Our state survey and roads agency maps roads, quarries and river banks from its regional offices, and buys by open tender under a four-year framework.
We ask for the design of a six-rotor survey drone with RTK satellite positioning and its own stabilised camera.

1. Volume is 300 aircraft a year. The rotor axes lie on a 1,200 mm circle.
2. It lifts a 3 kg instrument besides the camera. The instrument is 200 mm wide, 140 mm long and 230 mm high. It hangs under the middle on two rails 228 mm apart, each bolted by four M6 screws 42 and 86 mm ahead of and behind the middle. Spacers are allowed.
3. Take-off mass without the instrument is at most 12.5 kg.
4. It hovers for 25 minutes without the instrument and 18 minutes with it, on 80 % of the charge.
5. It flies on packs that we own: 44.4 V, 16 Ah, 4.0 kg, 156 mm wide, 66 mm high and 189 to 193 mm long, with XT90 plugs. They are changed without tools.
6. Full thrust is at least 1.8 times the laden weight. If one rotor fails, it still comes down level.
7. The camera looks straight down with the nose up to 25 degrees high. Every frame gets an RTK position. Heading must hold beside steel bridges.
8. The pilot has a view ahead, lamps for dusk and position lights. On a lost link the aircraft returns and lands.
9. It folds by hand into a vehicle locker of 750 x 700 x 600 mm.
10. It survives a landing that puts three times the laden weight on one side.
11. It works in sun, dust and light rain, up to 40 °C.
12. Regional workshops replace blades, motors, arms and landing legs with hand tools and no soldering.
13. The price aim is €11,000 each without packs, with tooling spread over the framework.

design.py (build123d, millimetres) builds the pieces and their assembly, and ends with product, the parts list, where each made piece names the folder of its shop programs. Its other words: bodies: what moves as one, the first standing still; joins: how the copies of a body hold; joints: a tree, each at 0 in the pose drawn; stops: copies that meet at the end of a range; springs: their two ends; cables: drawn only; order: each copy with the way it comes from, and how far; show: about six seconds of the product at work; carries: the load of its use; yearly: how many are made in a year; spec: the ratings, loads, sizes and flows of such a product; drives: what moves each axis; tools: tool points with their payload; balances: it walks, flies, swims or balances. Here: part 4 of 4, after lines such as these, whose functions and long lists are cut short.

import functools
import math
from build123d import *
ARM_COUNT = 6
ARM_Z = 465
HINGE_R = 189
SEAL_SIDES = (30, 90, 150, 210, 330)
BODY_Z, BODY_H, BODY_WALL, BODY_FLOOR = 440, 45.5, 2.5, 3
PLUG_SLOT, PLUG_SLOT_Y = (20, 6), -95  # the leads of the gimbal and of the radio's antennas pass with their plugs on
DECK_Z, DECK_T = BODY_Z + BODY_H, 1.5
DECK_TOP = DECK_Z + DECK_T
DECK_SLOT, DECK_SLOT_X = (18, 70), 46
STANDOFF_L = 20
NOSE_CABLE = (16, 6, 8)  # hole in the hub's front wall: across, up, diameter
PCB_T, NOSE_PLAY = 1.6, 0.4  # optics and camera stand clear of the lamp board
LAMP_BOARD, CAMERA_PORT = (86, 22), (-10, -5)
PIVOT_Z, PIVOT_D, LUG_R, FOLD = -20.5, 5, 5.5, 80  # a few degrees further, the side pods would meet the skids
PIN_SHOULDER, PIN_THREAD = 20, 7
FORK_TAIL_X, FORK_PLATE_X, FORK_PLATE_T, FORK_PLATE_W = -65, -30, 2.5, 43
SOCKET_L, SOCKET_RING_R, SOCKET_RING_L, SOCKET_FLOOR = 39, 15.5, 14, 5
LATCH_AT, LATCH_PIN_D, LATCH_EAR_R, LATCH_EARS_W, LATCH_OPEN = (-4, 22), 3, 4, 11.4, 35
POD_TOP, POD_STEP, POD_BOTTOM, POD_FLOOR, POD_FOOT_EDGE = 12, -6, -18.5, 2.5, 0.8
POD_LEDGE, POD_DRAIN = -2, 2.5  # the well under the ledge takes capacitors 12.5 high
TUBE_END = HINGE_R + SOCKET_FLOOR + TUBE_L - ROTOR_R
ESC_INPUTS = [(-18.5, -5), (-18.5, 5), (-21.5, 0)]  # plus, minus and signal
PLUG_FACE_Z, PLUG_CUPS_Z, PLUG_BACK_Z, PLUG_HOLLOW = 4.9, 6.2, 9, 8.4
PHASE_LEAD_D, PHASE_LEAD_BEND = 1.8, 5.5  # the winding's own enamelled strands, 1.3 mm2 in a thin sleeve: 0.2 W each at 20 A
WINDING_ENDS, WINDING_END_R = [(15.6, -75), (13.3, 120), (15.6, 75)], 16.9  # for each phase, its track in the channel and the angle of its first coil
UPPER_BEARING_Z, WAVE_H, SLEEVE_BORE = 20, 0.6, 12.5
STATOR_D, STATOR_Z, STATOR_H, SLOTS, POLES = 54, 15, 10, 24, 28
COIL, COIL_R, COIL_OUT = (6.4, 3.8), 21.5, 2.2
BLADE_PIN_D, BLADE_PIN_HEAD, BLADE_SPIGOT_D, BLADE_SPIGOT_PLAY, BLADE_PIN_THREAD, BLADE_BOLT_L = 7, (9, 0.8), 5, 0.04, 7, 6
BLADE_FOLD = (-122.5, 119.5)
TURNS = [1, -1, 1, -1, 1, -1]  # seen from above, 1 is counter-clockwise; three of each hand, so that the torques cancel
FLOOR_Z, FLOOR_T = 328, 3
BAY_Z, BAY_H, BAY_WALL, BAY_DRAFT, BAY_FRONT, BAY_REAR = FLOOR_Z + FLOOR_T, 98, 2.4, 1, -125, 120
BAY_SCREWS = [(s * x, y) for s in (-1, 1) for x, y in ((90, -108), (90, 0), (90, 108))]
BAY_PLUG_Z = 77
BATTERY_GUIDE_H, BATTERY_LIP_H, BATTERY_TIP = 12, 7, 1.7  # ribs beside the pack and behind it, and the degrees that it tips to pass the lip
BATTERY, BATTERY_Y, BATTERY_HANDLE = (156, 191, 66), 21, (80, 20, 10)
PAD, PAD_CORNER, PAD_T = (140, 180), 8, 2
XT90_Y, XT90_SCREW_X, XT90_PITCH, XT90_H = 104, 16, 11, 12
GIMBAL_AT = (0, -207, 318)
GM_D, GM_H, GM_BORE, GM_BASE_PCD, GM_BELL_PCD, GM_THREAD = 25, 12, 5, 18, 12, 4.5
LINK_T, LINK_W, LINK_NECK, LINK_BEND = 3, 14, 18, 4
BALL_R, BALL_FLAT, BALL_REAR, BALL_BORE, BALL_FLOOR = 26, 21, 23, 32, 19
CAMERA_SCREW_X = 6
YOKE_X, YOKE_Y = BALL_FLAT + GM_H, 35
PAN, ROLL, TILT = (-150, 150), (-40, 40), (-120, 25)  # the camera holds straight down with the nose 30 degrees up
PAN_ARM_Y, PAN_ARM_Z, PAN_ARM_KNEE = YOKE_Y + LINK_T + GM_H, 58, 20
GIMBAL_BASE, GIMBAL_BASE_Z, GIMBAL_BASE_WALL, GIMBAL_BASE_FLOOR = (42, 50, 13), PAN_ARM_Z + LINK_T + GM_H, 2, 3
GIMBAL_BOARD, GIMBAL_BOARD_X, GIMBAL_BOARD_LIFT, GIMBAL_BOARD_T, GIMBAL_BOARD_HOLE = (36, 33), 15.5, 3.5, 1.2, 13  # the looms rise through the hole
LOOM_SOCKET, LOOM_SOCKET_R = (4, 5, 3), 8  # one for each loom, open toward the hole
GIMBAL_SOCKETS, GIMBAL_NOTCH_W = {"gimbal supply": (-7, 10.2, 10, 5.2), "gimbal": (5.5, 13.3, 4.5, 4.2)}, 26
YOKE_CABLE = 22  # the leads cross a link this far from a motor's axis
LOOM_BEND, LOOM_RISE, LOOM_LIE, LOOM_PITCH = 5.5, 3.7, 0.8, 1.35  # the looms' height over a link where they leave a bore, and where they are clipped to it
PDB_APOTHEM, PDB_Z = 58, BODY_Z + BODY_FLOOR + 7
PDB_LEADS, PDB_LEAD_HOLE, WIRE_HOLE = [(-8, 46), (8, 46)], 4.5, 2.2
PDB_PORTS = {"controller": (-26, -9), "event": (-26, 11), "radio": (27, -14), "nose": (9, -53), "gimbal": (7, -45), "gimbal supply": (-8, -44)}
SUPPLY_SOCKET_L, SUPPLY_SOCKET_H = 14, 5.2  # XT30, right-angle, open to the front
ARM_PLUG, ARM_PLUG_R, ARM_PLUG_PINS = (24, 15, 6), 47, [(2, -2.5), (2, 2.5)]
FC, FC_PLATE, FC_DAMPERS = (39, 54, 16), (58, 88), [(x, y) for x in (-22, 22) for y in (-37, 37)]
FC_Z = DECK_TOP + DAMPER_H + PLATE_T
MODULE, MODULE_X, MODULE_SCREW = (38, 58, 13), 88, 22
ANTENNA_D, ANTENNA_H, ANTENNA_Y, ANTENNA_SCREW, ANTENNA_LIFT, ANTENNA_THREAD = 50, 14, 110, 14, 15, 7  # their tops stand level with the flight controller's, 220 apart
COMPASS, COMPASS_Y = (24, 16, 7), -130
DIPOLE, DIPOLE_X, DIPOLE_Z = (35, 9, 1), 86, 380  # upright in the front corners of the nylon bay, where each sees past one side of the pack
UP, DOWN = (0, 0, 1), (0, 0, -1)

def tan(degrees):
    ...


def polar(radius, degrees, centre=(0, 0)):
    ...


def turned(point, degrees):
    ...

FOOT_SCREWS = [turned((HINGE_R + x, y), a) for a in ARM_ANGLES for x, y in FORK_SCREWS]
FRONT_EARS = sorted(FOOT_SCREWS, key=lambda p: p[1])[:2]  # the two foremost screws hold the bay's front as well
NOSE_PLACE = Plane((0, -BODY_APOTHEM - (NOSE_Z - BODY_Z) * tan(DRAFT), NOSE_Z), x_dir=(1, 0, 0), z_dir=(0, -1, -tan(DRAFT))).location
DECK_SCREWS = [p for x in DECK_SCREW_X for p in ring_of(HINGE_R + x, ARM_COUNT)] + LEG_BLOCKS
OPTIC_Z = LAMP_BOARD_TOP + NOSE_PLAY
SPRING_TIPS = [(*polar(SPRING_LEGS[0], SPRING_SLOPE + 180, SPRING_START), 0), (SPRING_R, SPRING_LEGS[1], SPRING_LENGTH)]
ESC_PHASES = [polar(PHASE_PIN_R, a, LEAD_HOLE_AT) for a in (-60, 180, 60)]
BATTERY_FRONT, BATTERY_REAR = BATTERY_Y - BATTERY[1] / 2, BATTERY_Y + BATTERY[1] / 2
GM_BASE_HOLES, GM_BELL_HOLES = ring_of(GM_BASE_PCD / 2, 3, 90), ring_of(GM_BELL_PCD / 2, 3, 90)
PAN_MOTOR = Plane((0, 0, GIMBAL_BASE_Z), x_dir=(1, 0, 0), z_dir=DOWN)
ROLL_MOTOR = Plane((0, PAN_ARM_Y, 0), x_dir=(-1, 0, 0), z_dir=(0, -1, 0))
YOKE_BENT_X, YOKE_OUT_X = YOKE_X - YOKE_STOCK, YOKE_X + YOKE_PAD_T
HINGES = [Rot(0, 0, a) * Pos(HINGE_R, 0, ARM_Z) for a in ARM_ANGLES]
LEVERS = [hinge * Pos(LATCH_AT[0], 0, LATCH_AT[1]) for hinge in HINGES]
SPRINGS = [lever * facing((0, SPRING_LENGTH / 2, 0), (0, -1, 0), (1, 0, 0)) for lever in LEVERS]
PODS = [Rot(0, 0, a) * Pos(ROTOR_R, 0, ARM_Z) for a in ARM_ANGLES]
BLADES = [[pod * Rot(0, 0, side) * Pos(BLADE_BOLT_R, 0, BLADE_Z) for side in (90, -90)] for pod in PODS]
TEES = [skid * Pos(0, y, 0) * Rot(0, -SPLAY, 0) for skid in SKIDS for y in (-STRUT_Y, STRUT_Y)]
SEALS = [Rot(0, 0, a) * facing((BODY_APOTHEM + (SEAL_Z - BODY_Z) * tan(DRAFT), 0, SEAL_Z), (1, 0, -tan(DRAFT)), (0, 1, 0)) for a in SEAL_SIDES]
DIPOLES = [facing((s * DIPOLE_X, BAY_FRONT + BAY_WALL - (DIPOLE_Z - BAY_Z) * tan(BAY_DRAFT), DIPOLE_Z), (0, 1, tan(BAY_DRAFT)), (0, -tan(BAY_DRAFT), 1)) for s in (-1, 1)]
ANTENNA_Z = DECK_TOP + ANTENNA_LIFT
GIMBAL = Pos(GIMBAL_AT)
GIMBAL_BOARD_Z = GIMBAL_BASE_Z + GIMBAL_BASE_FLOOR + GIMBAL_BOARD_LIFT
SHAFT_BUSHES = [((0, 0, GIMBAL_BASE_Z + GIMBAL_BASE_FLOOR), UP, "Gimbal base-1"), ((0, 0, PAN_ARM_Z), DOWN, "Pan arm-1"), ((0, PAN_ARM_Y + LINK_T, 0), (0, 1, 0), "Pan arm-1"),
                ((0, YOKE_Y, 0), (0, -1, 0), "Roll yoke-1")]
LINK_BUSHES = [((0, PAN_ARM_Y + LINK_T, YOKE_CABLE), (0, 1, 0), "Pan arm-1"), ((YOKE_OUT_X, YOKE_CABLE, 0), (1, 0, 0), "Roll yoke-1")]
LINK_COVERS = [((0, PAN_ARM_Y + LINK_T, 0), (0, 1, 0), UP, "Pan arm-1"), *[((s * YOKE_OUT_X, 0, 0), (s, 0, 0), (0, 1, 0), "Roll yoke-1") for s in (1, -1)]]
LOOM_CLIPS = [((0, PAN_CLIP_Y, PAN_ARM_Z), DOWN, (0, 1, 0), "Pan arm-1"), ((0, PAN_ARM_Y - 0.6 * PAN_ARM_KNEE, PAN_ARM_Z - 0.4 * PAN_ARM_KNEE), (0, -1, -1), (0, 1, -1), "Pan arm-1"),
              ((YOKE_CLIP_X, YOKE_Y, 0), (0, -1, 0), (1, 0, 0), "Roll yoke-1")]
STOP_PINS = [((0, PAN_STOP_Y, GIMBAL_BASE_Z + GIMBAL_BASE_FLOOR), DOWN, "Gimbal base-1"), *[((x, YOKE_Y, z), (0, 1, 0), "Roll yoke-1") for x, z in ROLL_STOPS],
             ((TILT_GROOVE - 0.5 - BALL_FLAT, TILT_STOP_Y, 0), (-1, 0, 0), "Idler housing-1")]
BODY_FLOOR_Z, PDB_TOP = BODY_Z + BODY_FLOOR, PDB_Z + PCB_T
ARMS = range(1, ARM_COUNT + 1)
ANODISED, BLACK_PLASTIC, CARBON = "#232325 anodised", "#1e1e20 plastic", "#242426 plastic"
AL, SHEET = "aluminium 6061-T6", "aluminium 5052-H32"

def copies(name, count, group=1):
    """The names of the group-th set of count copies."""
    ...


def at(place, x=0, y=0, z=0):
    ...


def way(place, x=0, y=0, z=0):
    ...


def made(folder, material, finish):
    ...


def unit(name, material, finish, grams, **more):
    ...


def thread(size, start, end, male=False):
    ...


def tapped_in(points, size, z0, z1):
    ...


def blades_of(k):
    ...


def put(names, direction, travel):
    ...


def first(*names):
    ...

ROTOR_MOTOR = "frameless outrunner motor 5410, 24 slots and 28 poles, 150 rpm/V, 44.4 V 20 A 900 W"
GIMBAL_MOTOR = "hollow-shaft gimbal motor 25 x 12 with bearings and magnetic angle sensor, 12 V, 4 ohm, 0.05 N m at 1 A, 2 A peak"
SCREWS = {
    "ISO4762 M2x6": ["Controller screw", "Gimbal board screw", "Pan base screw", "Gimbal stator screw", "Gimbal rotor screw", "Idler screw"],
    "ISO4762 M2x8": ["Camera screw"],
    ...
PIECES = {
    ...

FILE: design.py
    "Link cover": made("link_cover", "PC-ABS", BLACK_PLASTIC),
    "Idler housing": made("idler_housing", AL, ANODISED),
    "Camera shell": made("camera_shell", AL, ANODISED),
    "Lens bezel": made("lens_bezel", AL, ANODISED),
    "Arm tube": unit("roll-wrapped carbon tube 26 x 24 x 373, ground to h9 and cross-drilled", "carbon fibre", CARBON, 46),
    "Strut": unit("roll-wrapped carbon tube 18 x 16 x 411, ground to h9", "carbon fibre", CARBON, 34),
    "Skid": unit("roll-wrapped carbon tube 18 x 16 x 470, ground to h9", "carbon fibre", CARBON, 39),
    "Stator": unit(ROTOR_MOTOR, "electrical steel", "copper", 135),
    "Magnet set": unit(ROTOR_MOTOR, "neodymium", "nickel", 23),
    "Battery": unit("lithium polymer pack 12S 44.4 V 16 Ah 15C with handle, protection board, 150 A fuse and thermistor", "lithium polymer", "#303236 plastic", 4000),
    "Battery strap": unit("hook-and-loop battery strap 20 x 550", "webbing", "black fabric", 9, flexible=True),
    "Battery socket": unit("XT90 panel socket with two brass M3 nuts, 60 V 90 A, 120 A peak", "PA6", "#d8a915 plastic", 12, threads=tapped_in([(s * XT90_SCREW_X, 0) for s in (-1, 1)], 3, 0, -6)),
    "Battery plug": unit("XT90 anti-spark plug 60 V 90 A, 120 A peak", "PA6", "#d8a915 plastic", 9),
    "Arm connector": unit("XT30 (2+2) board socket with plug, 60 V 15 A, 30 A peak", "PA6", "#d8a915 plastic", 4),
    "Motor socket": unit("three-pole board socket for 2 mm bullet pins, 60 V 20 A, 30 A peak", "PA6", "#d8a915 plastic", 1.6),
    "Motor plug": unit("keyed three-pole panel plug with 2 mm bullet pins and solder cups, 60 V 20 A, 30 A peak", "PA6", "#d8a915 plastic", 1.2),
    "Flight controller": unit("flight controller with two inertial sensors, barometer and return-to-home failsafe, 5 V 2.5 W", "aluminium", "#35373b paint", 45),
    "RTK receiver": unit("dual-antenna RTK receiver with event input, 5 V 1.5 W", "aluminium", "#35373b paint", 42, threads=tapped_in([(0, s * MODULE_SCREW) for s in (-1, 1)], 3, 0, 6)),
    "Radio": unit("2.4 GHz control and video radio with Ethernet, cooled through its base, 12 V 6 W", "aluminium", "#35373b paint", 52, threads=tapped_in([(0, s * MODULE_SCREW) for s in (-1, 1)], 3, 0, 6)),
    "GNSS antenna": unit("stacked patch GNSS antenna L1/L2 on a 50 mm ground plane", "ceramic", "#c9c2ad plastic", 48, threads=tapped_in([(s * ANTENNA_SCREW, 0) for s in (-1, 1)], 3, 0, ANTENNA_THREAD)),
    "Compass": unit("compass module, 5 V 0.1 W", "ABS", "#35373b plastic", 5),
    "Radio antenna": unit("self-adhesive 2.4 GHz dipole antenna 35 x 9", "FR4", BLACK_PLASTIC, 2),
    "Pilot camera": unit("pilot's camera 19 x 19, 12 V 1 W", "aluminium", "#3a3a3d plastic", 9),
    "Lamp optic": unit("LED collimator 15 mm, 20 degrees", "acrylic", "#8c8480 plastic", 3),
    "Gimbal stator": unit(GIMBAL_MOTOR, "aluminium", ANODISED, 15, threads=tapped_in(GM_BASE_HOLES, 2, 0, GM_THREAD)),
    "Gimbal rotor": unit(GIMBAL_MOTOR, "aluminium", ANODISED, 12, threads=tapped_in(GM_BELL_HOLES, 2, GM_H, GM_H - GM_THREAD)),
    "Gimbal controller": unit("three-axis brushless gimbal controller, 12 V 5 A in, 3 x 2 A out, with XT30 and JST GH8 sockets", "FR4", "green", 10),
    "Camera module": unit("20 megapixel zoom camera module with inertial sensor, microSD slot, Ethernet and exposure output, 12 V 3 W", "aluminium", "#8a8a86 paint", 58, threads=tapped_in([(s * CAMERA_SCREW_X, 0) for s in (-1, 1)], 2, 0, 5)),
    "Camera window": unit("coated glass window 29 x 1.5", "glass", "#77787a glass", 2.5),
    "Controller damper": unit("silicone damping ball 13 x 12 for 6 mm holes", "silicone", "black rubber", 1.2),
    "Gimbal damper": unit("silicone damping ball 13 x 12 for 6 mm holes", "silicone", "black rubber", 1.2),
    "Card cover": unit("silicone dust bung for a 16 x 4 slot", "silicone", "black rubber", 0.2),
    "Deck grommet": unit("oval open grommet for a 70 x 18 slot in 1.5 mm", "rubber", "black rubber", 1.6),
    **{name: unit("nylon cable bush 17 x 21 x 5, flange 23, with rounded mouths", "PA6", BLACK_PLASTIC, 0.7) for name in ("Fork liner", "Socket liner")},
    "Spring arbor": unit("round spacer M3 x 6, bore 3.2, outside 6, nylon", "PA6", BLACK_PLASTIC, 0.14),
    **{name: unit("knurled compression limiter for M4, 4.3 x 6 x 3, flange 10 x 1, stainless", "stainless steel", "blackened steel", 0.8) for name in ("Fork limiter", "Front ear limiter")},
    **{name: unit("knurled compression limiter for M3, 3.2 x 4.5 x 3, flange 7 x 1, stainless", "stainless steel", "blackened steel", 0.4) for name in ("Post limiter", "Side ear limiter")},
    "Pod bush": unit("nylon insulating bush 16 x 18 x 4, flange 21", "PA6", BLACK_PLASTIC, 0.3),
    "Pad bush": unit("nylon insulating bush 4.3 x 6 x 2.5, flange 7.5", "PA6", BLACK_PLASTIC, 0.06),
    **{name: unit("nylon insulating bush 4.3 x 6 x 3, flange 7.5", "PA6", BLACK_PLASTIC, 0.07) for name in ("Shaft bush", "Link bush")},
    "Shell bush": unit("nylon insulating bush 4.3 x 6 x 6, plain", "PA6", BLACK_PLASTIC, 0.09),
    "Loom clip": unit("self-adhesive nylon wire saddle 10 x 4, for a bundle 4.2 x 1.6", "PA6", BLACK_PLASTIC, 0.05),
    "Antenna standoff": unit("brass hexagon spacer M3 x 15 with a 6 mm stud", "brass", "brass", 3.2, threads=[thread(3, (0, 0, 0), (0, 0, 8)), thread(3, (0, 0, ANTENNA_LIFT), (0, 0, ANTENNA_LIFT + 6), True)]),
    "Canopy standoff": unit("brass hexagon spacer M3 x 20, tapped through", "brass", "brass", 3.5, threads=[thread(3, (0, 0, 0), (0, 0, 10)), thread(3, (0, 0, STANDOFF_L), (0, 0, 10))]),
    "Nose standoff": unit("brass hexagon spacer M3 x 20 with a 6 mm stud", "brass", "brass", 4.2, threads=[thread(3, (0, 0, 0), (0, 0, 8)), thread(3, (0, 0, STANDOFF_L), (0, 0, STANDOFF_L + 6), True)]),
    "Hinge screw": unit("shoulder screw 5 x 20, M4 x 7, stainless", "stainless steel", "blackened steel", 5, threads=[thread(4, (0, 0, 0), (0, 0, -PIN_THREAD), True)]),
    "Trunnion screw": unit("shoulder screw 5 x 10, M4 x 7, stainless", "stainless steel", "blackened steel", 3.5, threads=[thread(4, (0, 0, 0), (0, 0, -PIN_THREAD), True)]),
    "Blade bolt": unit("flanged button-head screw ISO 7380-2 M3 x 6, class 10.9, with a locking patch", "alloy steel", "blackened steel", 0.6, threads=[thread(3, (0, 0, 0), (0, 0, -BLADE_BOLT_L), True)]),
    "Blade spring washer": unit("wave spring washer 9 x 12 x 0.4, three turns of 2.5 waves crest to crest, 2.55 free, 60 N at 1.7, stainless", "stainless spring steel 301", "bright steel", 0.47, flexible=True),
    "Hinge bush": unit("flanged plain bush 5 x 7 x 5, flange 11, plastic", "filled pa6 with solid lubricant", "dark grey plastic", 0.22),
    "Wave washer": unit("wave spring washer 6.4 x 8.4 x 0.2, two turns of 2.5 waves crest to crest, 1.15 free, 15 N at 0.6", "spring steel", "bright steel", 0.07, flexible=True),
    "Shim": unit("shim washer 6 x 8 x 0.5, hardened", "spring steel", "bright steel", 0.1),
    "Circlip": unit("shaft circlip DIN 471 6 x 0.7, groove 5.7 x 0.8", "spring steel", "blackened steel", 0.1, flexible=True),
    "Latch pin": unit("hardened stainless dowel pin ISO 8734 3 m6 x 16", "stainless steel 420", "stainless steel", 0.9),
    "Catch pin": unit("hardened stainless dowel pin ISO 8734 4 m6 x 16", "stainless steel 420", "stainless steel", 1.5),
    "Stop pin": unit("hardened stainless dowel pin ISO 8734 2 m6 x 18", "stainless steel 420", "blackened steel", 0.45),
    "Motor dowel": unit("hardened stainless dowel pin ISO 8734 2 m6 x 12", "stainless steel 420", "stainless steel", 0.3),
    "Friction washer": unit("nylon washer 7.2 x 12 x 0.8", "PA6", BLACK_PLASTIC, 0.07),
    "Avionics screw": {"bought": "ISO7380 M3x6", "finish": "stainless steel"},  # A4, not magnetic beside the compass
    "Pod seal": {"bought": "ORING 55x1.5"},
    **{name: {"bought": "INSERT M3x6"} for name in ("Board insert", "Bracket insert", "Bay insert", "Nose insert")},
    **{name: {"bought": "BEARING 696"} for name in ("Bearing outer ring", "Bearing inner ring")},
    **{name: {"bought": "BEARING 685"} for name in ("Idler outer ring", "Idler inner ring")},
    **{name: {"bought": standard, "finish": "blackened steel"} for standard, names in SCREWS.items() for name in names},
}

BODIES = {"frame": ["Hub body-1"]}
JOINS = [
    *[[name, "Hub body-1", "press"] for name in copies("Board insert", 4) + copies("Bracket insert", 4) + copies("Bay insert", 4)],  # inserts and limiters are heat-set, their knurls melted in
    *[[name, "Hub body-1", "press"] for name in copies("Fork limiter", len(FOOT_SCREWS)) + copies("Post limiter", 4)],
    *[[name, "Bay wall-1", "press"] for name in copies("Front ear limiter", 2) + copies("Side ear limiter", 4)],
    *[[name, "Nose housing-1", "press"] for name in copies("Nose insert", 2)],
    *[[name, "Hub body-1", "glue"] for name in copies("Canopy seal", len(SEAL_SIDES))],  # they stop splash and rattle; the hub breathes at the arms and the floor
    *[[name, "Distribution board-1", "solder"] for name in copies("Arm connector", ARM_COUNT)],
    *[[name, "Bay wall-1", "glue"] for name in copies("Radio antenna", 2)],
    *[[name, "Deck-1", "snap"] for name in copies("Deck grommet", 2)],
    *[[name, plate, "snap"] for name in copies("Controller damper", 4) for plate in ("Deck-1", "Controller plate-1")],
    *[[name, plate, "snap"] for name in copies("Gimbal damper", 4) for plate in ("Payload bracket-1", "Gimbal plate-1")],
    *[[f"Strut-{i}", f"{collar_name}-{i}", "clamp"] for i in range(1, 5) for collar_name in ("Strut socket", "Skid tee")],
    *[[f"Skid-{(i + 1) // 2}", f"Skid tee-{i}", "glue"] for i in range(1, 5)],
    *[[f"Skid sleeve-{i}", f"Skid-{(i + 1) // 2}", "press"] for i in range(1, 5)],  # stretched on
    *[[name, "Battery stop-1", "glue"] for name in copies("Battery buffer", 2)],
    *[["Battery strap-1", held, "tie"] for held in ("Battery-1", "Bay floor-1")],  # drawn tight and shut by hook and loop
    *[[f"{name}-{i}", piece, "glue"] for name, bushes in (("Shaft bush", SHAFT_BUSHES), ("Link bush", LINK_BUSHES)) for i, (_, _, piece) in enumerate(bushes, 1)],
    *[[f"{name}-{i}", place[-1], "glue"] for name, places in (("Loom clip", LOOM_CLIPS), ("Link cover", LINK_COVERS)) for i, place in enumerate(places, 1)],  # the covers are set in silicone
    *[[f"Stop pin-{i}", piece, "press"] for i, (_, _, piece) in enumerate(STOP_PINS, 1)],
    *[[name, "Nose housing-1", "glue"] for name in (*copies("Lamp optic", 2), "Pilot camera-1")],  # set in silicone, which seals their holes
    ["Compass-1", "Deck-1", "glue"],
    ["Flight controller-1", "Controller plate-1", "glue"],  # by foam tape
    ["Grip pad-1", "Bay floor-1", "glue"],
    ["Battery plug-1", "Battery socket-1", "press"],  # held by its sprung contacts and pulled by hand
    ["Idler outer ring-1", "Idler housing-1", "press"],
    ["Idler inner ring-1", "Trunnion screw-1", "press"],  # a close slide fit that floats along the axis
    ["Pad bush-1", "Roll yoke-1", "glue"],
    ["Shell bush-1", "Camera shell-1", "glue"],
    ["Card cover-1", "Camera shell-1", "press"],  # pulled by hand
    ["Lens bezel-1", "Camera shell-1", "press"],
    ["Camera window-1", "Lens bezel-1", "glue"],
]
JOINTS, STOPS, DRIVES = [], [], []
for k, hinge, lever_place, pod in zip(ARMS, HINGES, LEVERS, PODS):
    BODIES[f"latch {k}"] = [f"{name}-{k}" for name in ("Latch lever", "Latch pin", "Catch pin")]
    BODIES[f"arm {k}"] = [
        *[f"{name}-{k}" for name in ("Arm socket", "Socket liner", "Catch screw", "Socket screw", "Socket lock screw", "Arm tube", "Pod bush", "Pod housing", "Pod cap", "Pod lens",
                                     "Speed controller", "Motor socket", "Motor plug", "Pod seal", "Motor base", "Stator", "Bearing sleeve")],
        *[copy for name, count in (("Hinge bush", 2), ("Cap screw", 4), ("Cap lock screw", 2), ("Controller screw", 2), ("Motor screw", 4), ("Motor dowel", 2), ("Bearing outer ring", 2)) for copy in copies(name, count, k)]]
    BODIES[f"rotor {k}"] = [
        *[f"{name}-{k}" for name in ("Bell cap", "Motor shaft", "Flux ring", "Magnet set", "Wave washer", "Shim", "Circlip", "Propeller hub", "Hub plate")],
        *[copy for name in ("Bearing inner ring", "Hub screw", "Blade pin", "Blade spring washer", "Friction washer", "Blade bolt") for copy in copies(name, 2, k)]]
    JOINS += [
        *[[f"{pin}-{k}", f"Latch lever-{k}", "press"] for pin in ("Latch pin", "Catch pin")],
        *[[name, f"Arm socket-{k}", "press"] for name in copies("Hinge bush", 2, k)],
        *[[f"Arm tube-{k}", f"{name}-{k}", "clamp"] for name in ("Arm socket", "Pod housing", "Pod cap")],
        *[[name, f"Motor base-{k}", "press"] for name in copies("Bearing outer ring", 2, k) + copies("Motor dowel", 2, k)],
        *[[name, f"Propeller hub-{k}", "press"] for name in copies("Blade pin", 2, k)],
        *[[name, f"Motor shaft-{k}", "press"] for name in copies("Bearing inner ring", 2, k)],  # h5 slide fits, preloaded between wave washer and circlip
        [f"Pod lens-{k}", f"Pod housing-{k}", "glue"],
        [f"Pod bush-{k}", f"Pod housing-{k}", "glue"],
        *[[name, f"Hinge fork-{k}", "glue"] for name in copies("Fork liner", 2, k)],
        [f"Socket liner-{k}", f"Arm socket-{k}", "glue"],
        [f"Motor socket-{k}", f"Speed controller-{k}", "solder"],
        [f"Motor plug-{k}", f"Motor base-{k}", "glue"],  # potted, which keeps rain from the pod
        [f"Stator-{k}", f"Motor base-{k}", "glue"],
        [f"Magnet set-{k}", f"Flux ring-{k}", "glue"],
        [f"Bell cap-{k}", f"Flux ring-{k}", "glue"],
        [f"Motor shaft-{k}", f"Bell cap-{k}", "press"],
        [f"Circlip-{k}", f"Motor shaft-{k}", "snap"]]
    JOINTS += [
        {"name": f"latch {k}", "type": "hinge", "on": "frame", "moves": f"latch {k}", "at": at(lever_place), "axis": way(hinge, y=-1), "range": [0, LATCH_OPEN]},
        {"name": f"fold {k}", "type": "hinge", "on": "frame", "moves": f"arm {k}", "at": at(hinge, z=PIVOT_Z), "axis": way(hinge, y=1), "range": [0, FOLD], "lifted": True,
         "after": {f"latch {k}": LATCH_OPEN, f"rotor {k}": 90}, "holds_by": [f"Catch pin-{k}", f"Catch screw-{k}"]},
        {"name": f"rotor {k}", "type": "hinge", "on": f"arm {k}", "moves": f"rotor {k}", "at": at(pod, z=UPPER_BEARING_Z), "axis": [0, 0, TURNS[k - 1]]}]
    STOPS += [
        {"joint": f"latch {k}", "at": 0, "between": [f"Latch lever-{k}", f"Arm socket-{k}"]},
        {"joint": f"latch {k}", "at": LATCH_OPEN, "between": [f"Latch lever-{k}", f"Hinge fork-{k}"]},
        *[{"joint": f"fold {k}", "at": end, "between": [f"Arm socket-{k}", f"Hinge fork-{k}"]} for end in (0, FOLD)]]
    DRIVES.append({"joint": f"rotor {k}", "by": [f"Stator-{k}", f"Magnet set-{k}"], "rated": 0.65, "peak": 1.25, "speed": 5800 * 6})  # 46 N of thrust at 1.05 N m
    for side, name, washer, place in zip("ab", blades_of(k), copies("Blade spring washer", 2, k), BLADES[k - 1]):
        BODIES[f"blade {k}{side}"] = [name]
        JOINTS.append({"name": f"blade {k}{side}", "type": "hinge", "on": f"rotor {k}", "moves": f"blade {k}{side}", "at": at(place), "axis": [0, 0, TURNS[k - 1]], "range": list(BLADE_FOLD), "holds_by": [washer, name]})
        STOPS += [{"joint": f"blade {k}{side}", "at": end, "between": [name, f"Propeller hub-{k}"]} for end in BLADE_FOLD]

BODIES["pan arm"] = ["Pan arm-1", "Shaft bush-2", "Shaft bush-3", "Link bush-1", "Loom clip-1", "Loom clip-2", "Link cover-1", "Gimbal rotor-1", "Gimbal stator-2", *copies("Gimbal rotor screw", 3, 1), *copies("Gimbal stator screw", 3, 1)]
BODIES["yoke"] = ["Roll yoke-1", "Shaft bush-4", "Pad bush-1", "Link bush-2", "Loom clip-3", "Link cover-2", "Link cover-3", "Stop pin-2", "Stop pin-3", "Stop pin-4", "Gimbal rotor-2",
                  "Gimbal stator-3", "Idler housing-1", "Idler outer ring-1", *copies("Idler screw", 3), *copies("Gimbal rotor screw", 3, 2), *copies("Gimbal stator screw", 3, 2)]
BODIES["camera"] = ["Camera shell-1", "Shell bush-1", "Gimbal rotor-3", "Idler inner ring-1", "Trunnion screw-1", "Camera module-1", "Card cover-1", "Lens bezel-1", "Camera window-1", *copies("Gimbal rotor screw", 3, 3), *copies("Camera screw", 2)]
JOINTS += [
    {"name": "pan", "type": "hinge", "on": "frame", "moves": "pan arm", "at": at(GIMBAL * PAN_MOTOR.location, z=GM_H / 2), "axis": [0, 0, 1], "range": list(PAN)},
    {"name": "roll", "type": "hinge", "on": "pan arm", "moves": "yoke", "at": at(GIMBAL * ROLL_MOTOR.location, z=GM_H / 2), "axis": [0, 1, 0], "range": list(ROLL)},
    {"name": "tilt", "type": "hinge", "on": "yoke", "moves": "camera", "at": at(GIMBAL), "axis": [-1, 0, 0], "range": list(TILT)}]
DRIVES += [{"joint": name, "by": [f"Gimbal stator-{i}", f"Gimbal rotor-{i}"], "rated": 0.05, "peak": 0.1, "speed": 100} for i, name in enumerate(("pan", "roll", "tilt"), 1)]


def arm_steps(k):
    """A motor, its pod and the arm, built aside and pinned to the fork; then the latch."""
    hinge = HINGES[k - 1]
    out, back, left, right = way(hinge, x=1), way(hinge, x=-1), way(hinge, y=1), way(hinge, y=-1)
    outer, inner, bushes = copies("Bearing outer ring", 2, k), copies("Bearing inner ring", 2, k), copies("Hinge bush", 2, k)
    return [  # the bell is balanced to grade G6.3 with putty between its vanes before it goes on
        {"group": f"bell {k}", "steps": [first(f"Flux ring-{k}"), put(f"Magnet set-{k}", UP, 16), put(f"Bell cap-{k}", UP, 8), put(f"Motor shaft-{k}", UP, 32), put(f"Wave washer-{k}", DOWN, 25)]},
        {"group": f"motor {k}", "steps": [
            first(f"Motor base-{k}"), put(copies("Motor dowel", 2, k), DOWN, 6), put([outer[1], inner[1]], DOWN, 22),
            put(f"Motor plug-{k}", DOWN, 6), put(f"Stator-{k}", UP, 16),  # the winding's ends are soldered to the plug with the stator held off, and laid in their channel as it goes down
            put(f"@bell {k}", UP, 28),  # a tube in the base's open bore backs the upper bearing's inner ring
            put(f"Bearing sleeve-{k}", DOWN, 16), put([outer[0], inner[0]], DOWN, 8),  # the punch bears on both rings; a split nest holds the base by its groove, and the shaft's head is backed
            put(f"Shim-{k}", DOWN, 6), put(f"Circlip-{k}", DOWN, 6), put(f"Pod seal-{k}", DOWN, 10)]},
        {"group": f"controller {k}", "steps": [first(f"Speed controller-{k}"), put(f"Motor socket-{k}", UP, 5)]},
        {"group": f"arm {k}", "steps": [
            first(f"Pod housing-{k}"), put(f"Pod bush-{k}", back, 36), put(f"Pod lens-{k}", out, 8), put(f"@controller {k}", UP, 20), put(copies("Controller screw", 2, k), UP, 24), put(f"@motor {k}", UP, 12),
            put(copies("Motor screw", 4, k), DOWN, 35), put(f"Arm tube-{k}", back, 36), put(f"Pod cap-{k}", UP, 35), put(copies("Cap lock screw", 2, k), UP, 20), put(copies("Cap screw", 4, k), UP, 25),
            put(f"Arm socket-{k}", back, 38), put(f"Socket liner-{k}", back, 12), put(f"Catch screw-{k}", back, 12),
            put(f"Socket lock screw-{k}", UP, 20), put(f"Socket screw-{k}", right, 22), put(bushes[0], right, 16), put(bushes[1], left, 16)]},
        put(f"@arm {k}", out, 20), put(f"Hinge screw-{k}", right, 35), put(f"Hinge nut-{k}", left, 12),
        {"group": f"spring {k}", "steps": [first(f"Latch spring-{k}"), put(f"Spring arbor-{k}", left, 10)]}, put(f"@spring {k}", UP, 15),
        {"group": f"lever {k}", "steps": [first(f"Latch lever-{k}"), put(f"Catch pin-{k}", left, 20)]},
        put(f"@lever {k}", UP, 20), put(f"Latch pin-{k}", left, 22)]


def fork_steps(k):
    mouth, tail = copies("Fork liner", 2, k)
    return [{"group": f"fork {k}", "steps": [first(f"Hinge fork-{k}"), put(mouth, way(HINGES[k - 1], x=1), 12), put(tail, way(HINGES[k - 1], x=-1), 6)]}, put(f"@fork {k}", UP, 50)]


def leg_steps(side):
    pair = (2 * side - 1, 2 * side)
    tee = TEES[pair[0] - 1]
    along, up = way(tee, y=1), way(tee, z=1)
    against, down = way(tee, y=-1), way(tee, z=-1)
    return [
        {"group": f"leg {side}", "steps": [
            first(f"Skid-{side}"), put(f"Skid tee-{pair[0]}", against, 200), put(f"Skid tee-{pair[1]}", along, 200),
            put(f"Skid sleeve-{pair[0]}", against, 75), put(f"Skid sleeve-{pair[1]}", along, 75), put(copies("Strut", 2, side), up, 25), put(copies("Lower strut screw", 2, side), against, 15)]},
        put(f"@leg {side}", down, 30), put(copies("Upper strut screw", 2, side), against, 15)]


def propeller_steps(k):
    """The two blades are a matched pair: their moments about the bolt agree within 2 g mm."""
    return [{"group": f"propeller {k}", "steps": [
                first(f"Propeller hub-{k}"), put(copies("Blade pin", 2, k), DOWN, 16), put(copies("Blade spring washer", 2, k), UP, 12), put(blades_of(k), UP, 15), put(copies("Friction washer", 2, k), UP, 6),
                put(f"Hub plate-{k}", UP, 6), put(copies("Blade bolt", 2, k), UP, 10)]},
            put(f"@propeller {k}", UP, 6), put(copies("Hub screw", 2, k), UP, 20)]


FORWARD, REARWARD, RIGHT, LEFT = (0, -1, 0), (0, 1, 0), (1, 0, 0), (-1, 0, 0)
NOSE_OUT, NOSE_IN = way(NOSE_PLACE, z=1), way(NOSE_PLACE, z=-1)
ORDER = [
    first("Hub body-1"), put(copies("Board insert", 4) + copies("Post limiter", 4), UP, 48), put(copies("Bracket insert", 4) + copies("Bay insert", 4) + copies("Fork limiter", len(FOOT_SCREWS)), DOWN, 10),
    *[step for k in ARMS for step in fork_steps(k)], put(copies("Fork screw", len(FOOT_SCREWS) - len(FRONT_EARS)), DOWN, 15),
    put(copies("Leg block", 4), UP, 50), put(copies("Strut socket", 4), DOWN, 10), put(copies("Strut socket screw", 8), UP, 60),
    put(copies("Bay post", 4), DOWN, 10), put(copies("Upper post screw", 4), UP, 60),
    put("Battery socket-1", DOWN, 10), put(copies("Battery socket screw", 2), UP, 60),
    {"group": "nose", "steps": [
        first("Nose housing-1"), put(copies("Nose insert", 2), NOSE_IN, 32), put([*copies("Lamp optic", 2), "Pilot camera-1"], NOSE_IN, 48), put("Lamp board-1", NOSE_IN, 25), put(copies("Nose standoff", 2), NOSE_IN, 30)]},
    put("@nose", NOSE_OUT, 10), put(copies("Nose screw", 2), NOSE_IN, 12),
    {"group": "distribution", "steps": [first("Distribution board-1"), put(copies("Arm connector", ARM_COUNT), UP, 8)]},
    put("@distribution", UP, 45), put(copies("Board screw", 4), UP, 45),
    *[step for k in ARMS for step in arm_steps(k)],
    *[{"group": f"antenna {i}", "steps": [first(f"GNSS antenna-{i}"), put(copies("Antenna standoff", 2, i), DOWN, 8)]} for i in (1, 2)],
    {"group": "deck", "steps": [
        first("Deck-1"), put(copies("Deck grommet", 2), UP, 5), put(copies("Canopy standoff", 4), UP, 5), put(copies("Standoff screw", 4), DOWN, 12),
        put(["RTK receiver-1", "Radio-1"], UP, 5), put("Compass-1", UP, 5), put("@antenna 1", UP, 5), put("@antenna 2", UP, 5),  # both modules lie on thermal paste
        put(copies("Avionics screw", 8), DOWN, 10), put(copies("Controller damper", 4), UP, 8), put("Controller plate-1", UP, 8), put("Flight controller-1", UP, 5)]},
    put("@deck", UP, 10), put(copies("Deck screw", len(DECK_SCREWS)), UP, 15),
    {"group": "bezel", "steps": [first("Lens bezel-1"), put("Camera window-1", REARWARD, 10)]},
    {"group": "camera", "steps": [
        first("Camera shell-1"), put("Shell bush-1", RIGHT, 8), put(["Gimbal stator-3", "Gimbal rotor-3"], RIGHT, 5), put(copies("Gimbal rotor screw", 3, 3), LEFT, 50), put("Camera module-1", FORWARD, 52),
        put(copies("Camera screw", 2), REARWARD, 12), put("Card cover-1", REARWARD, 5), put("@bezel", FORWARD, 6)]},
    {"group": "idler", "steps": [first("Idler housing-1"), put(["Idler outer ring-1", "Idler inner ring-1"], LEFT, 10)]},
    {"group": "yoke", "steps": [
        first("Roll yoke-1"), put(["Stop pin-2", "Stop pin-3"], REARWARD, 6), put("Shaft bush-4", FORWARD, 5), put(["Pad bush-1", "Link bush-2"], RIGHT, 5),
        put(["Gimbal stator-2", "Gimbal rotor-2"], REARWARD, 5), put(copies("Gimbal rotor screw", 3, 2), FORWARD, 12), put("@idler", RIGHT, 5), put(copies("Idler screw", 3), LEFT, 10),
        put("@camera", FORWARD, 45), put(copies("Gimbal stator screw", 3, 2), RIGHT, 12), put("Trunnion screw-1", LEFT, 28), put("Stop pin-4", LEFT, 20)]},  # the idler's screws are tightened last, on the trunnion's line
    {"group": "gimbal", "steps": [
        first("Gimbal base-1"), put("Stop pin-1", DOWN, 6), put("Shaft bush-1", UP, 12), put(["Gimbal stator-1", "Gimbal rotor-1"], DOWN, 5), put(copies("Pan base screw", 3), UP, 24), put("Gimbal controller-1", UP, 14), put(copies("Gimbal board screw", 2), UP, 18),
        put("Pan arm-1", DOWN, 5), put("Shaft bush-2", DOWN, 5), put(["Shaft bush-3", "Link bush-1"], REARWARD, 5),
        put(copies("Gimbal rotor screw", 3, 1), DOWN, 12), put("@yoke", FORWARD, 70), put(copies("Gimbal stator screw", 3, 1), REARWARD, 12),
        *[put(f"{name}-{i}", Vector(place[1]).normalized(), 6) for name, places in (("Loom clip", LOOM_CLIPS), ("Link cover", LINK_COVERS)) for i, place in enumerate(places, 1)],  # once the looms are in
        put("Gimbal plate-1", UP, 5), put(copies("Gimbal plate screw", 4), UP, 12), put(copies("Gimbal damper", 4), UP, 8), put("Payload bracket-1", UP, 8)]},
    put("@gimbal", DOWN, 30), put(copies("Bracket screw", 4), DOWN, 12),
    {"group": "bay wall", "steps": [first("Bay wall-1"), put(copies("Front ear limiter", 2) + copies("Side ear limiter", 4), DOWN, 6), put(copies("Radio antenna", 2), way(DIPOLES[0], z=1), 5)]},
    put("@bay wall", DOWN, 170), put(copies("Front ear screw", 2) + copies("Side ear screw", 4), DOWN, 20),
    {"group": "bay floor", "steps": [
        first("Bay floor-1"), put("Grip pad-1", UP, 5), put("Battery stop-1", UP, 5), put(copies("Battery stop screw", 2), DOWN, 14), put(copies("Battery stop nut", 2), UP, 10), put(copies("Battery buffer", 2), REARWARD, 5)]},
    put("@bay floor", DOWN, 90), put(copies("Bay screw", len(BAY_SCREWS)) + copies("Lower post screw", 4), DOWN, 14),
    *leg_steps(1), *leg_steps(2),
    # The pack slides in over the lip with its tail raised, is pushed against the buffers, and drops.
    {**put("Battery-1", (0, *polar(1, BATTERY_TIP)), 200), "turn": {"at": [0, BATTERY_FRONT, BAY_Z + PAD_T], "axis": [1, 0, 0], "angle": BATTERY_TIP}},
    {"put": ["Battery strap-1"], "in_place": "threaded"}, put("Battery plug-1", REARWARD, 30),
    *[put(f"Canopy seal-{i}", way(place, z=1), 5) for i, place in enumerate(SEALS, 1)],
    put("Canopy-1", UP, 90), put(copies("Canopy screw", 4), UP, 30),
    *[step for k in ARMS for step in propeller_steps(k)],
]


def cable(diameter, finish, *points):
    """Each point is a body, a place, and a position and a direction in that place."""
    return {"d": diameter, "finish": finish, "through": [[body, at(place, *point), way(place, *heading)] for body, place, point, heading in points]}


def rounded(radius, *corners):
    """Places and headings along a run of straights that is bent round each corner."""
    points = [Vector(p) for p in corners]
    headings = [(b - a).normalized() for a, b in zip(points, points[1:])]
    run = [(points[0], headings[0])]
    for corner, before, after in zip(points[1:], headings, headings[1:]):
        half = before.get_angle(after) / 2
        middle = corner + (after - before).normalized() * radius * (1 / math.cos(math.radians(half)) - 1)
        run += [(corner - before * radius * tan(half), before), *[(middle, before + after)] * (half > 25), (corner + after * radius * tan(half), after)]
    return [(tuple(point), tuple(heading)) for point, heading in run + [(points[-1], headings[-1])]]


def phase_lead(pin, track, angle):
    """From a solder cup of the motor's plug along the base's channel to the phase's first coil."""
    side, low, high = math.copysign(1, angle), POD_TOP - 0.3, STATOR_Z - COIL_OUT / 2
    return rounded(PHASE_LEAD_BEND, (*pin, PLUG_CUPS_Z - 0.1), (*pin, low), *[(*polar(track, side * a), low) for a in range(30, abs(angle) - 40, 20)],
                   *[(*turned((WINDING_END_R, -side * (COIL[1] / 2 + back)), angle), high) for back in (2.6, 0)])


# An open turn of each arm's leads in the hub pays out the 29 mm that the fold takes.
ARM_COIL = [(-102, 13, -1, (0.4, 0, 1)), (-96, 0, 13, (0.3, -1, 0)), (-88, -13, 1, (0.5, 0, -1))]


# Each arm's leads: diameter, finish, their place side by side at both ends, and their place in the bunch.
ARM_LEADS = [(3.5, "red rubber", -4, (-1.8, -1)), (3.5, "black rubber", 4, (1.8, -1)), (2.5, "white rubber", 0, (0, 1.5))]

def arm_cables(k):
    """Supply and signal from the arm's connector through fork and tube to the speed controller, their sleeve, and the winding's three ends."""
    hinge, pod, arm = HINGES[k - 1], PODS[k - 1], f"arm {k}"
    plug_x, plug_z, board_z = ARM_PLUG_R + ARM_PLUG[0] - HINGE_R, PDB_TOP + ARM_PLUG[2] / 2 - ARM_Z, POD_LEDGE + PCB_T

    def across_fold(y, z):
        return [(body, hinge, (x, y, z), RIGHT) for body, x in (("frame", FORK_TAIL_X), ("frame", -20), (arm, 20), (arm, SOCKET_L))]

    leads = [
        cable(d, finish, ("frame", hinge, (plug_x, y, plug_z), RIGHT), *[("frame", hinge, (x - y, across, up), heading) for x, across, up, heading in ARM_COIL], *across_fold(*bunched),
              (arm, pod, (TUBE_END - 20, y, 0), RIGHT), (arm, pod, (TUBE_END, y, 4), RIGHT), (arm, pod, (*pad, board_z), DOWN))
        for (d, finish, y, bunched), pad in zip(ARM_LEADS, ESC_INPUTS)]
    sleeve = cable(8.5, "black fabric", *across_fold(0, 0))  # braided; it is stiff enough to push the bunch back into the fork as the arm is raised
    phases = [cable(PHASE_LEAD_D, "black rubber", *[(arm, pod, *point) for point in phase_lead(pin, *end)]) for pin, end in zip(ESC_PHASES, WINDING_ENDS)]
    return [*leads, sleeve, *phases]


def wire(diameter, finish, *points):
    return cable(diameter, finish, *[("frame", Pos(), point, heading) for point, heading in points])


def loom(diameter, **runs):
    """For each body that it passes, its corners in the gimbal's coordinates."""
    return cable(diameter, "black rubber", *[(body.replace("_", " "), GIMBAL, *point) for body, run in runs.items() for point in rounded(LOOM_BEND, *run)])


def from_controller(socket, x, y=0):
    """From the socket at that angle through the board's hole into the pan motor; x and y are the place in the bore."""
    level = GIMBAL_BOARD_Z + GIMBAL_BOARD_T + LOOM_SOCKET[2] / 2
    return [(*polar(LOOM_SOCKET_R, socket), level), (x, y, level), (x, y, GIMBAL_BASE_Z)]


def along_pan_arm(x):
    """Out of the pan motor, through both clips, and across the arm into the roll motor; the looms lie side by side."""
    clipped, knee, inside, outside = PAN_ARM_Z - LOOM_LIE, PAN_ARM_Y - PAN_ARM_KNEE - LOOM_LIE * tan(22.5), PAN_ARM_Y - LOOM_BEND - 0.5, PAN_ARM_Y + LINK_T + LOOM_RISE
    return [(x, y, z) for y, z in ((0, PAN_ARM_Z + LINK_T), (0, PAN_ARM_Z - LOOM_RISE), (LOOM_BEND + 2, PAN_ARM_Z - LOOM_RISE), (LOOM_BEND + 7, clipped), (knee, clipped), (inside, clipped + knee - inside),
                                   (inside, YOKE_CABLE), (outside, YOKE_CABLE), (outside, 0), (PAN_ARM_Y, 0))]


def along_yoke(z):
    """Out of the roll motor, through the clip, and across the yoke into the tilt motor."""
    clipped, inside, outside = YOKE_Y - LOOM_LIE, YOKE_BENT_X - LOOM_BEND - 0.5, YOKE_OUT_X + LOOM_RISE
    return [(x, y, z) for x, y in ((0, YOKE_Y + LINK_T), (0, YOKE_Y - LOOM_RISE), (LOOM_BEND + 2, YOKE_Y - LOOM_RISE), (LOOM_BEND + 7, clipped), (inside, clipped),
                                   (inside, YOKE_CABLE), (outside, YOKE_CABLE), (outside, 0), (YOKE_X, 0))]


def to_gimbal(port, x):
    """Down through the hub's floor at x, and forward through the bay's wall to its socket in the gimbal's base."""
    across, _, _, height = GIMBAL_SOCKETS[port]
    face, level, through = GIMBAL_AT[1] + GIMBAL_BASE[1] / 2, GIMBAL_AT[2] + GIMBAL_BOARD_Z + GIMBAL_BOARD_T + height / 2, BAY_Z + BAY_PLUG_Z
    return [(x, PLUG_SLOT_Y, through), (x, BAY_FRONT - 15, through), (across, face + 20, level), (across, face, level)]


def to_dipole(side, y):
    """From the radio through the deck and the hub's floor to the middle of an antenna, which it leaves at a right angle."""
    x, feed, high, low = side * (PLUG_SLOT[0] / 2 - 2), (DIPOLES[side > 0] * Pos(0, 0, DIPOLE[2])).position, DECK_Z - 5, BODY_Z - 10
    return rounded(5, (MODULE_FACE, y, DECK_LEAD_Z), (DECK_SLOT_X, y, DECK_LEAD_Z), (DECK_SLOT_X, y, high), (x, y - 25, high), (x, PLUG_SLOT_Y, high), (x, PLUG_SLOT_Y, low),
                   (side * 65, PLUG_SLOT_Y, low), (side * 65, feed.Y + 15, feed.Z), (feed.X, feed.Y + 15, feed.Z), tuple(feed))


MODULE_FACE, DECK_LEAD_Z = MODULE_X - MODULE[0] / 2, DECK_TOP + 6
SUPPLY_MOUTH = (PDB_PORTS["gimbal supply"][0], PDB_PORTS["gimbal supply"][1] - SUPPLY_SOCKET_L, PDB_TOP + SUPPLY_SOCKET_H / 2)
# Rails
# 44.4 V, 26 A in hover, 105 A peak: Battery with its 150 A fuse, XT90 (the hard disconnect), 8 AWG, shunt on the Distribution board; then for each arm a 25 A fuse,
#   the Arm connector and 14 AWG to the Speed controller. A short in one arm blows that arm's fuse, and the aircraft lands on the other rotors.
# 5 V A and 5 V B, 1 A each, from two converters on the Distribution board: Flight controller (redundant inputs), and through it RTK receiver and Compass.
# 12 V, 1 A, from a converter of its own: the Radio alone. Its 6 W pass into the aluminium Deck and the forks, about 15 K.
# 12 V, 5 A, from the fourth converter: Lamp board with Pilot camera (0.3 A) behind a 1 A fuse; Gimbal controller with its three motors and the Camera module behind a 5 A fuse.
#   The gimbal takes 1.3 A at rated torque, and 4.3 A with 2 A in each 4 ohm motor. Each converter has its own fuse at its input.
# Rotor motors: each plugs into its Speed controller (sensorless), which holds the current to 20 A by a shunt and cuts off a stalled or overheated motor. Throttle goes to it,
#   and speed, current and temperature come back, on one twisted pair (bidirectional DShot) from the Flight controller by way of the Distribution board.
# Gimbal: an 18 AWG pair (10 A) with an XT30 (15 A) at each end brings 12 V. A lead with a JST GH8 at each end carries the serial pair, Ethernet to the Radio
#   and the camera's exposure pulse, which goes on to the RTK receiver's event input.
#   Looms of micro-coaxial wire run from the Gimbal controller's three bridges and inputs through the hollow shafts to each motor with its angle sensor, and to the Camera module;
#   their plugs, 3.5 wide, pass the bushes one after the other. Clips hold them to the links, clear of the camera. The survey's frames are stored on the camera's card.
# GNSS antennas: coaxial leads to the RTK receiver. Radio antennas: coaxial leads, plugged at both ends, to the Radio. There are no brakes or fans.
# Failsafe: on a lost link or a low battery the Flight controller keeps the rotors running, returns to the take-off point and lands; without a position it lands where it is.
# Stop: the rotors are disarmed after landing, or by the pilot's guarded motor-stop switch; pulling the XT90 cuts everything.
CABLES = [
    *[lead for k in ARMS for lead in arm_cables(k)],
    *[wire(6.5, finish, ((s * XT90_PITCH / 2, XT90_Y - 12, BODY_Z - XT90_H / 2), FORWARD), ((x, y + 21, BODY_Z - XT90_H / 2), FORWARD), ((x, y, PDB_Z), UP))
      for s, (x, y), finish in zip((-1, 1), PDB_LEADS, ("red rubber", "black rubber"))],
    *[wire(6.5, finish, ((s * XT90_PITCH / 2, BATTERY_Y + BATTERY[1] / 2, BAY_Z + 45), REARWARD), ((s * XT90_PITCH / 2, XT90_Y + 55, BAY_Z + 75), UP), ((s * XT90_PITCH / 2, XT90_Y + 28, BODY_Z - XT90_H / 2), FORWARD))
      for s, finish in ((-1, "red rubber"), (1, "black rubber"))],
    wire(4, "black rubber", ((*PDB_PORTS["controller"], PDB_TOP), UP), ((-DECK_SLOT_X, -12, DECK_Z), UP), ((-DECK_SLOT_X, -12, DECK_TOP + 6), UP), ((-FC[0] / 2, -12, FC_Z + 8), RIGHT)),
    *[wire(d, "black rubber", ((*PDB_PORTS[port], PDB_TOP), UP), ((s * DECK_SLOT_X, y, DECK_Z - 4), UP), ((s * MODULE_FACE, y, DECK_LEAD_Z), (s, 0, 0)))
      for d, port, s, y in ((3, "radio", 1, -14), (2, "event", -1, 18))],
    *[wire(2.5, "black rubber", ((s * FC[0] / 2, 8, FC_Z + 8), (s, 0, 0)), ((s * MODULE_FACE, 8, DECK_LEAD_Z), (s, 0, 0))) for s in (-1, 1)],
    wire(2, "black rubber", *rounded(7, (0, -FC[1] / 2, FC_Z + 8), (0, -FC_PLATE[1] / 2 - 8, FC_Z + 8), (0, -FC_PLATE[1] / 2 - 8, DECK_TOP + 2), (0, COMPASS_Y + COMPASS[1] / 2, DECK_TOP + 2))),
    *[wire(1.8, "black rubber", *rounded(8, (-ANTENNA_D / 2, s * ANTENNA_Y, ANTENNA_Z + 3), (-ANTENNA_D / 2 - 15, s * ANTENNA_Y, ANTENNA_Z + 3), (8 - MODULE_X, s * (MODULE[1] / 2 + 20), DECK_LEAD_Z),
                                         (8 - MODULE_X, s * MODULE[1] / 2, DECK_LEAD_Z))) for s in (-1, 1)],
    *[wire(1.2, "black rubber", *to_dipole(side, y)) for side, y in ((-1, -21), (1, -25))],
    cable(3, "black rubber", ("frame", Pos(), (*PDB_PORTS["nose"], PDB_TOP), UP), ("frame", Pos(), (NOSE_CABLE[0], -75, ARM_Z + 3), FORWARD), ("frame", NOSE_PLACE, (*NOSE_CABLE[:2], -BODY_WALL), UP),
          ("frame", NOSE_PLACE, (*NOSE_CABLE[:2], STANDOFF_L), UP)),
    cable(1.8, "black rubber", ("frame", NOSE_PLACE, (0, 0, OPTIC_Z), DOWN), ("frame", NOSE_PLACE, (0, 0, STANDOFF_L - 5), DOWN), ("frame", NOSE_PLACE, (*CAMERA_PORT, STANDOFF_L - 5), UP),
          ("frame", NOSE_PLACE, (*CAMERA_PORT, STANDOFF_L), UP)),
    wire(4, "black rubber", *rounded(14, SUPPLY_MOUTH, (-3, PLUG_SLOT_Y, SUPPLY_MOUTH[2]), *to_gimbal("gimbal supply", -3))),
    wire(4, "black rubber", *rounded(14, (*PDB_PORTS["gimbal"], PDB_TOP), (*PDB_PORTS["gimbal"], ARM_Z + 10), (3, PLUG_SLOT_Y, ARM_Z + 10), *to_gimbal("gimbal", 3))),
    loom(1.2, frame=from_controller(-90, 0, -LOOM_PITCH)),
    loom(1.2, frame=from_controller(0, LOOM_PITCH), pan_arm=along_pan_arm(LOOM_PITCH)),
    loom(1.2, frame=from_controller(180, -LOOM_PITCH), pan_arm=along_pan_arm(-LOOM_PITCH), yoke=along_yoke(-LOOM_PITCH)),
    loom(1.5, frame=from_controller(90, 0), pan_arm=along_pan_arm(0), yoke=along_yoke(0), camera=[(BALL_FLAT, 0, 0), (11, 0, 0)]),
]

product = {
    "name": "Hexacopter survey drone with RTK",
    "yearly": 300,
    "pieces": PIECES,
    "bodies": BODIES,
    "joins": JOINS,
    "joints": JOINTS,
    "stops": STOPS,
    "springs": [{"copy": f"Latch spring-{k}", "from": ["frame", at(place, *SPRING_TIPS[0])], "to": [f"latch {k}", at(place, *SPRING_TIPS[1])]} for k, place in zip(ARMS, SPRINGS)],
    "drives": DRIVES,
    "tools": [{"on": "Bay floor-1", "at": [0, 0, FLOOR_Z], "payload_kg": 3}],
    "balances": True,
    "cables": CABLES,
    "order": ORDER,
    "show": [
        {"move": {"latch 6": LATCH_OPEN}, "seconds": 0.4},
        {"move": {"fold 6": 45}, "seconds": 0.7},
        {"move": {"fold 6": 0}, "seconds": 0.7},
        {"move": {"latch 6": 0}, "seconds": 0.3},
        {"light": True, "seconds": 0.2},
        {"move": {**{f"rotor {k}": 720 for k in ARMS}, "tilt": -110}, "seconds": 1.3, "steady": True},
        {"move": {**{f"rotor {k}": 1800 for k in ARMS}, "pan": 80, "roll": 20, "tilt": -45}, "seconds": 1.3, "steady": True},
        {"move": {**{f"rotor {k}": 2880 for k in ARMS}, "pan": -80, "roll": -20}, "seconds": 1.3, "steady": True},
        {"move": {**{f"rotor {k}": 3600 for k in ARMS}, "pan": 0, "roll": 0, "tilt": 0}, "seconds": 1, "steady": True}],
    "carries": [{"on": ["Bay floor-1"], "newtons": 30}],
    "spec": {"grams": 11000, "volts": 44.4, "loads": [{"on": "Motor base-1", "newtons": 46, "way": [0, 0, 1]}]},
}
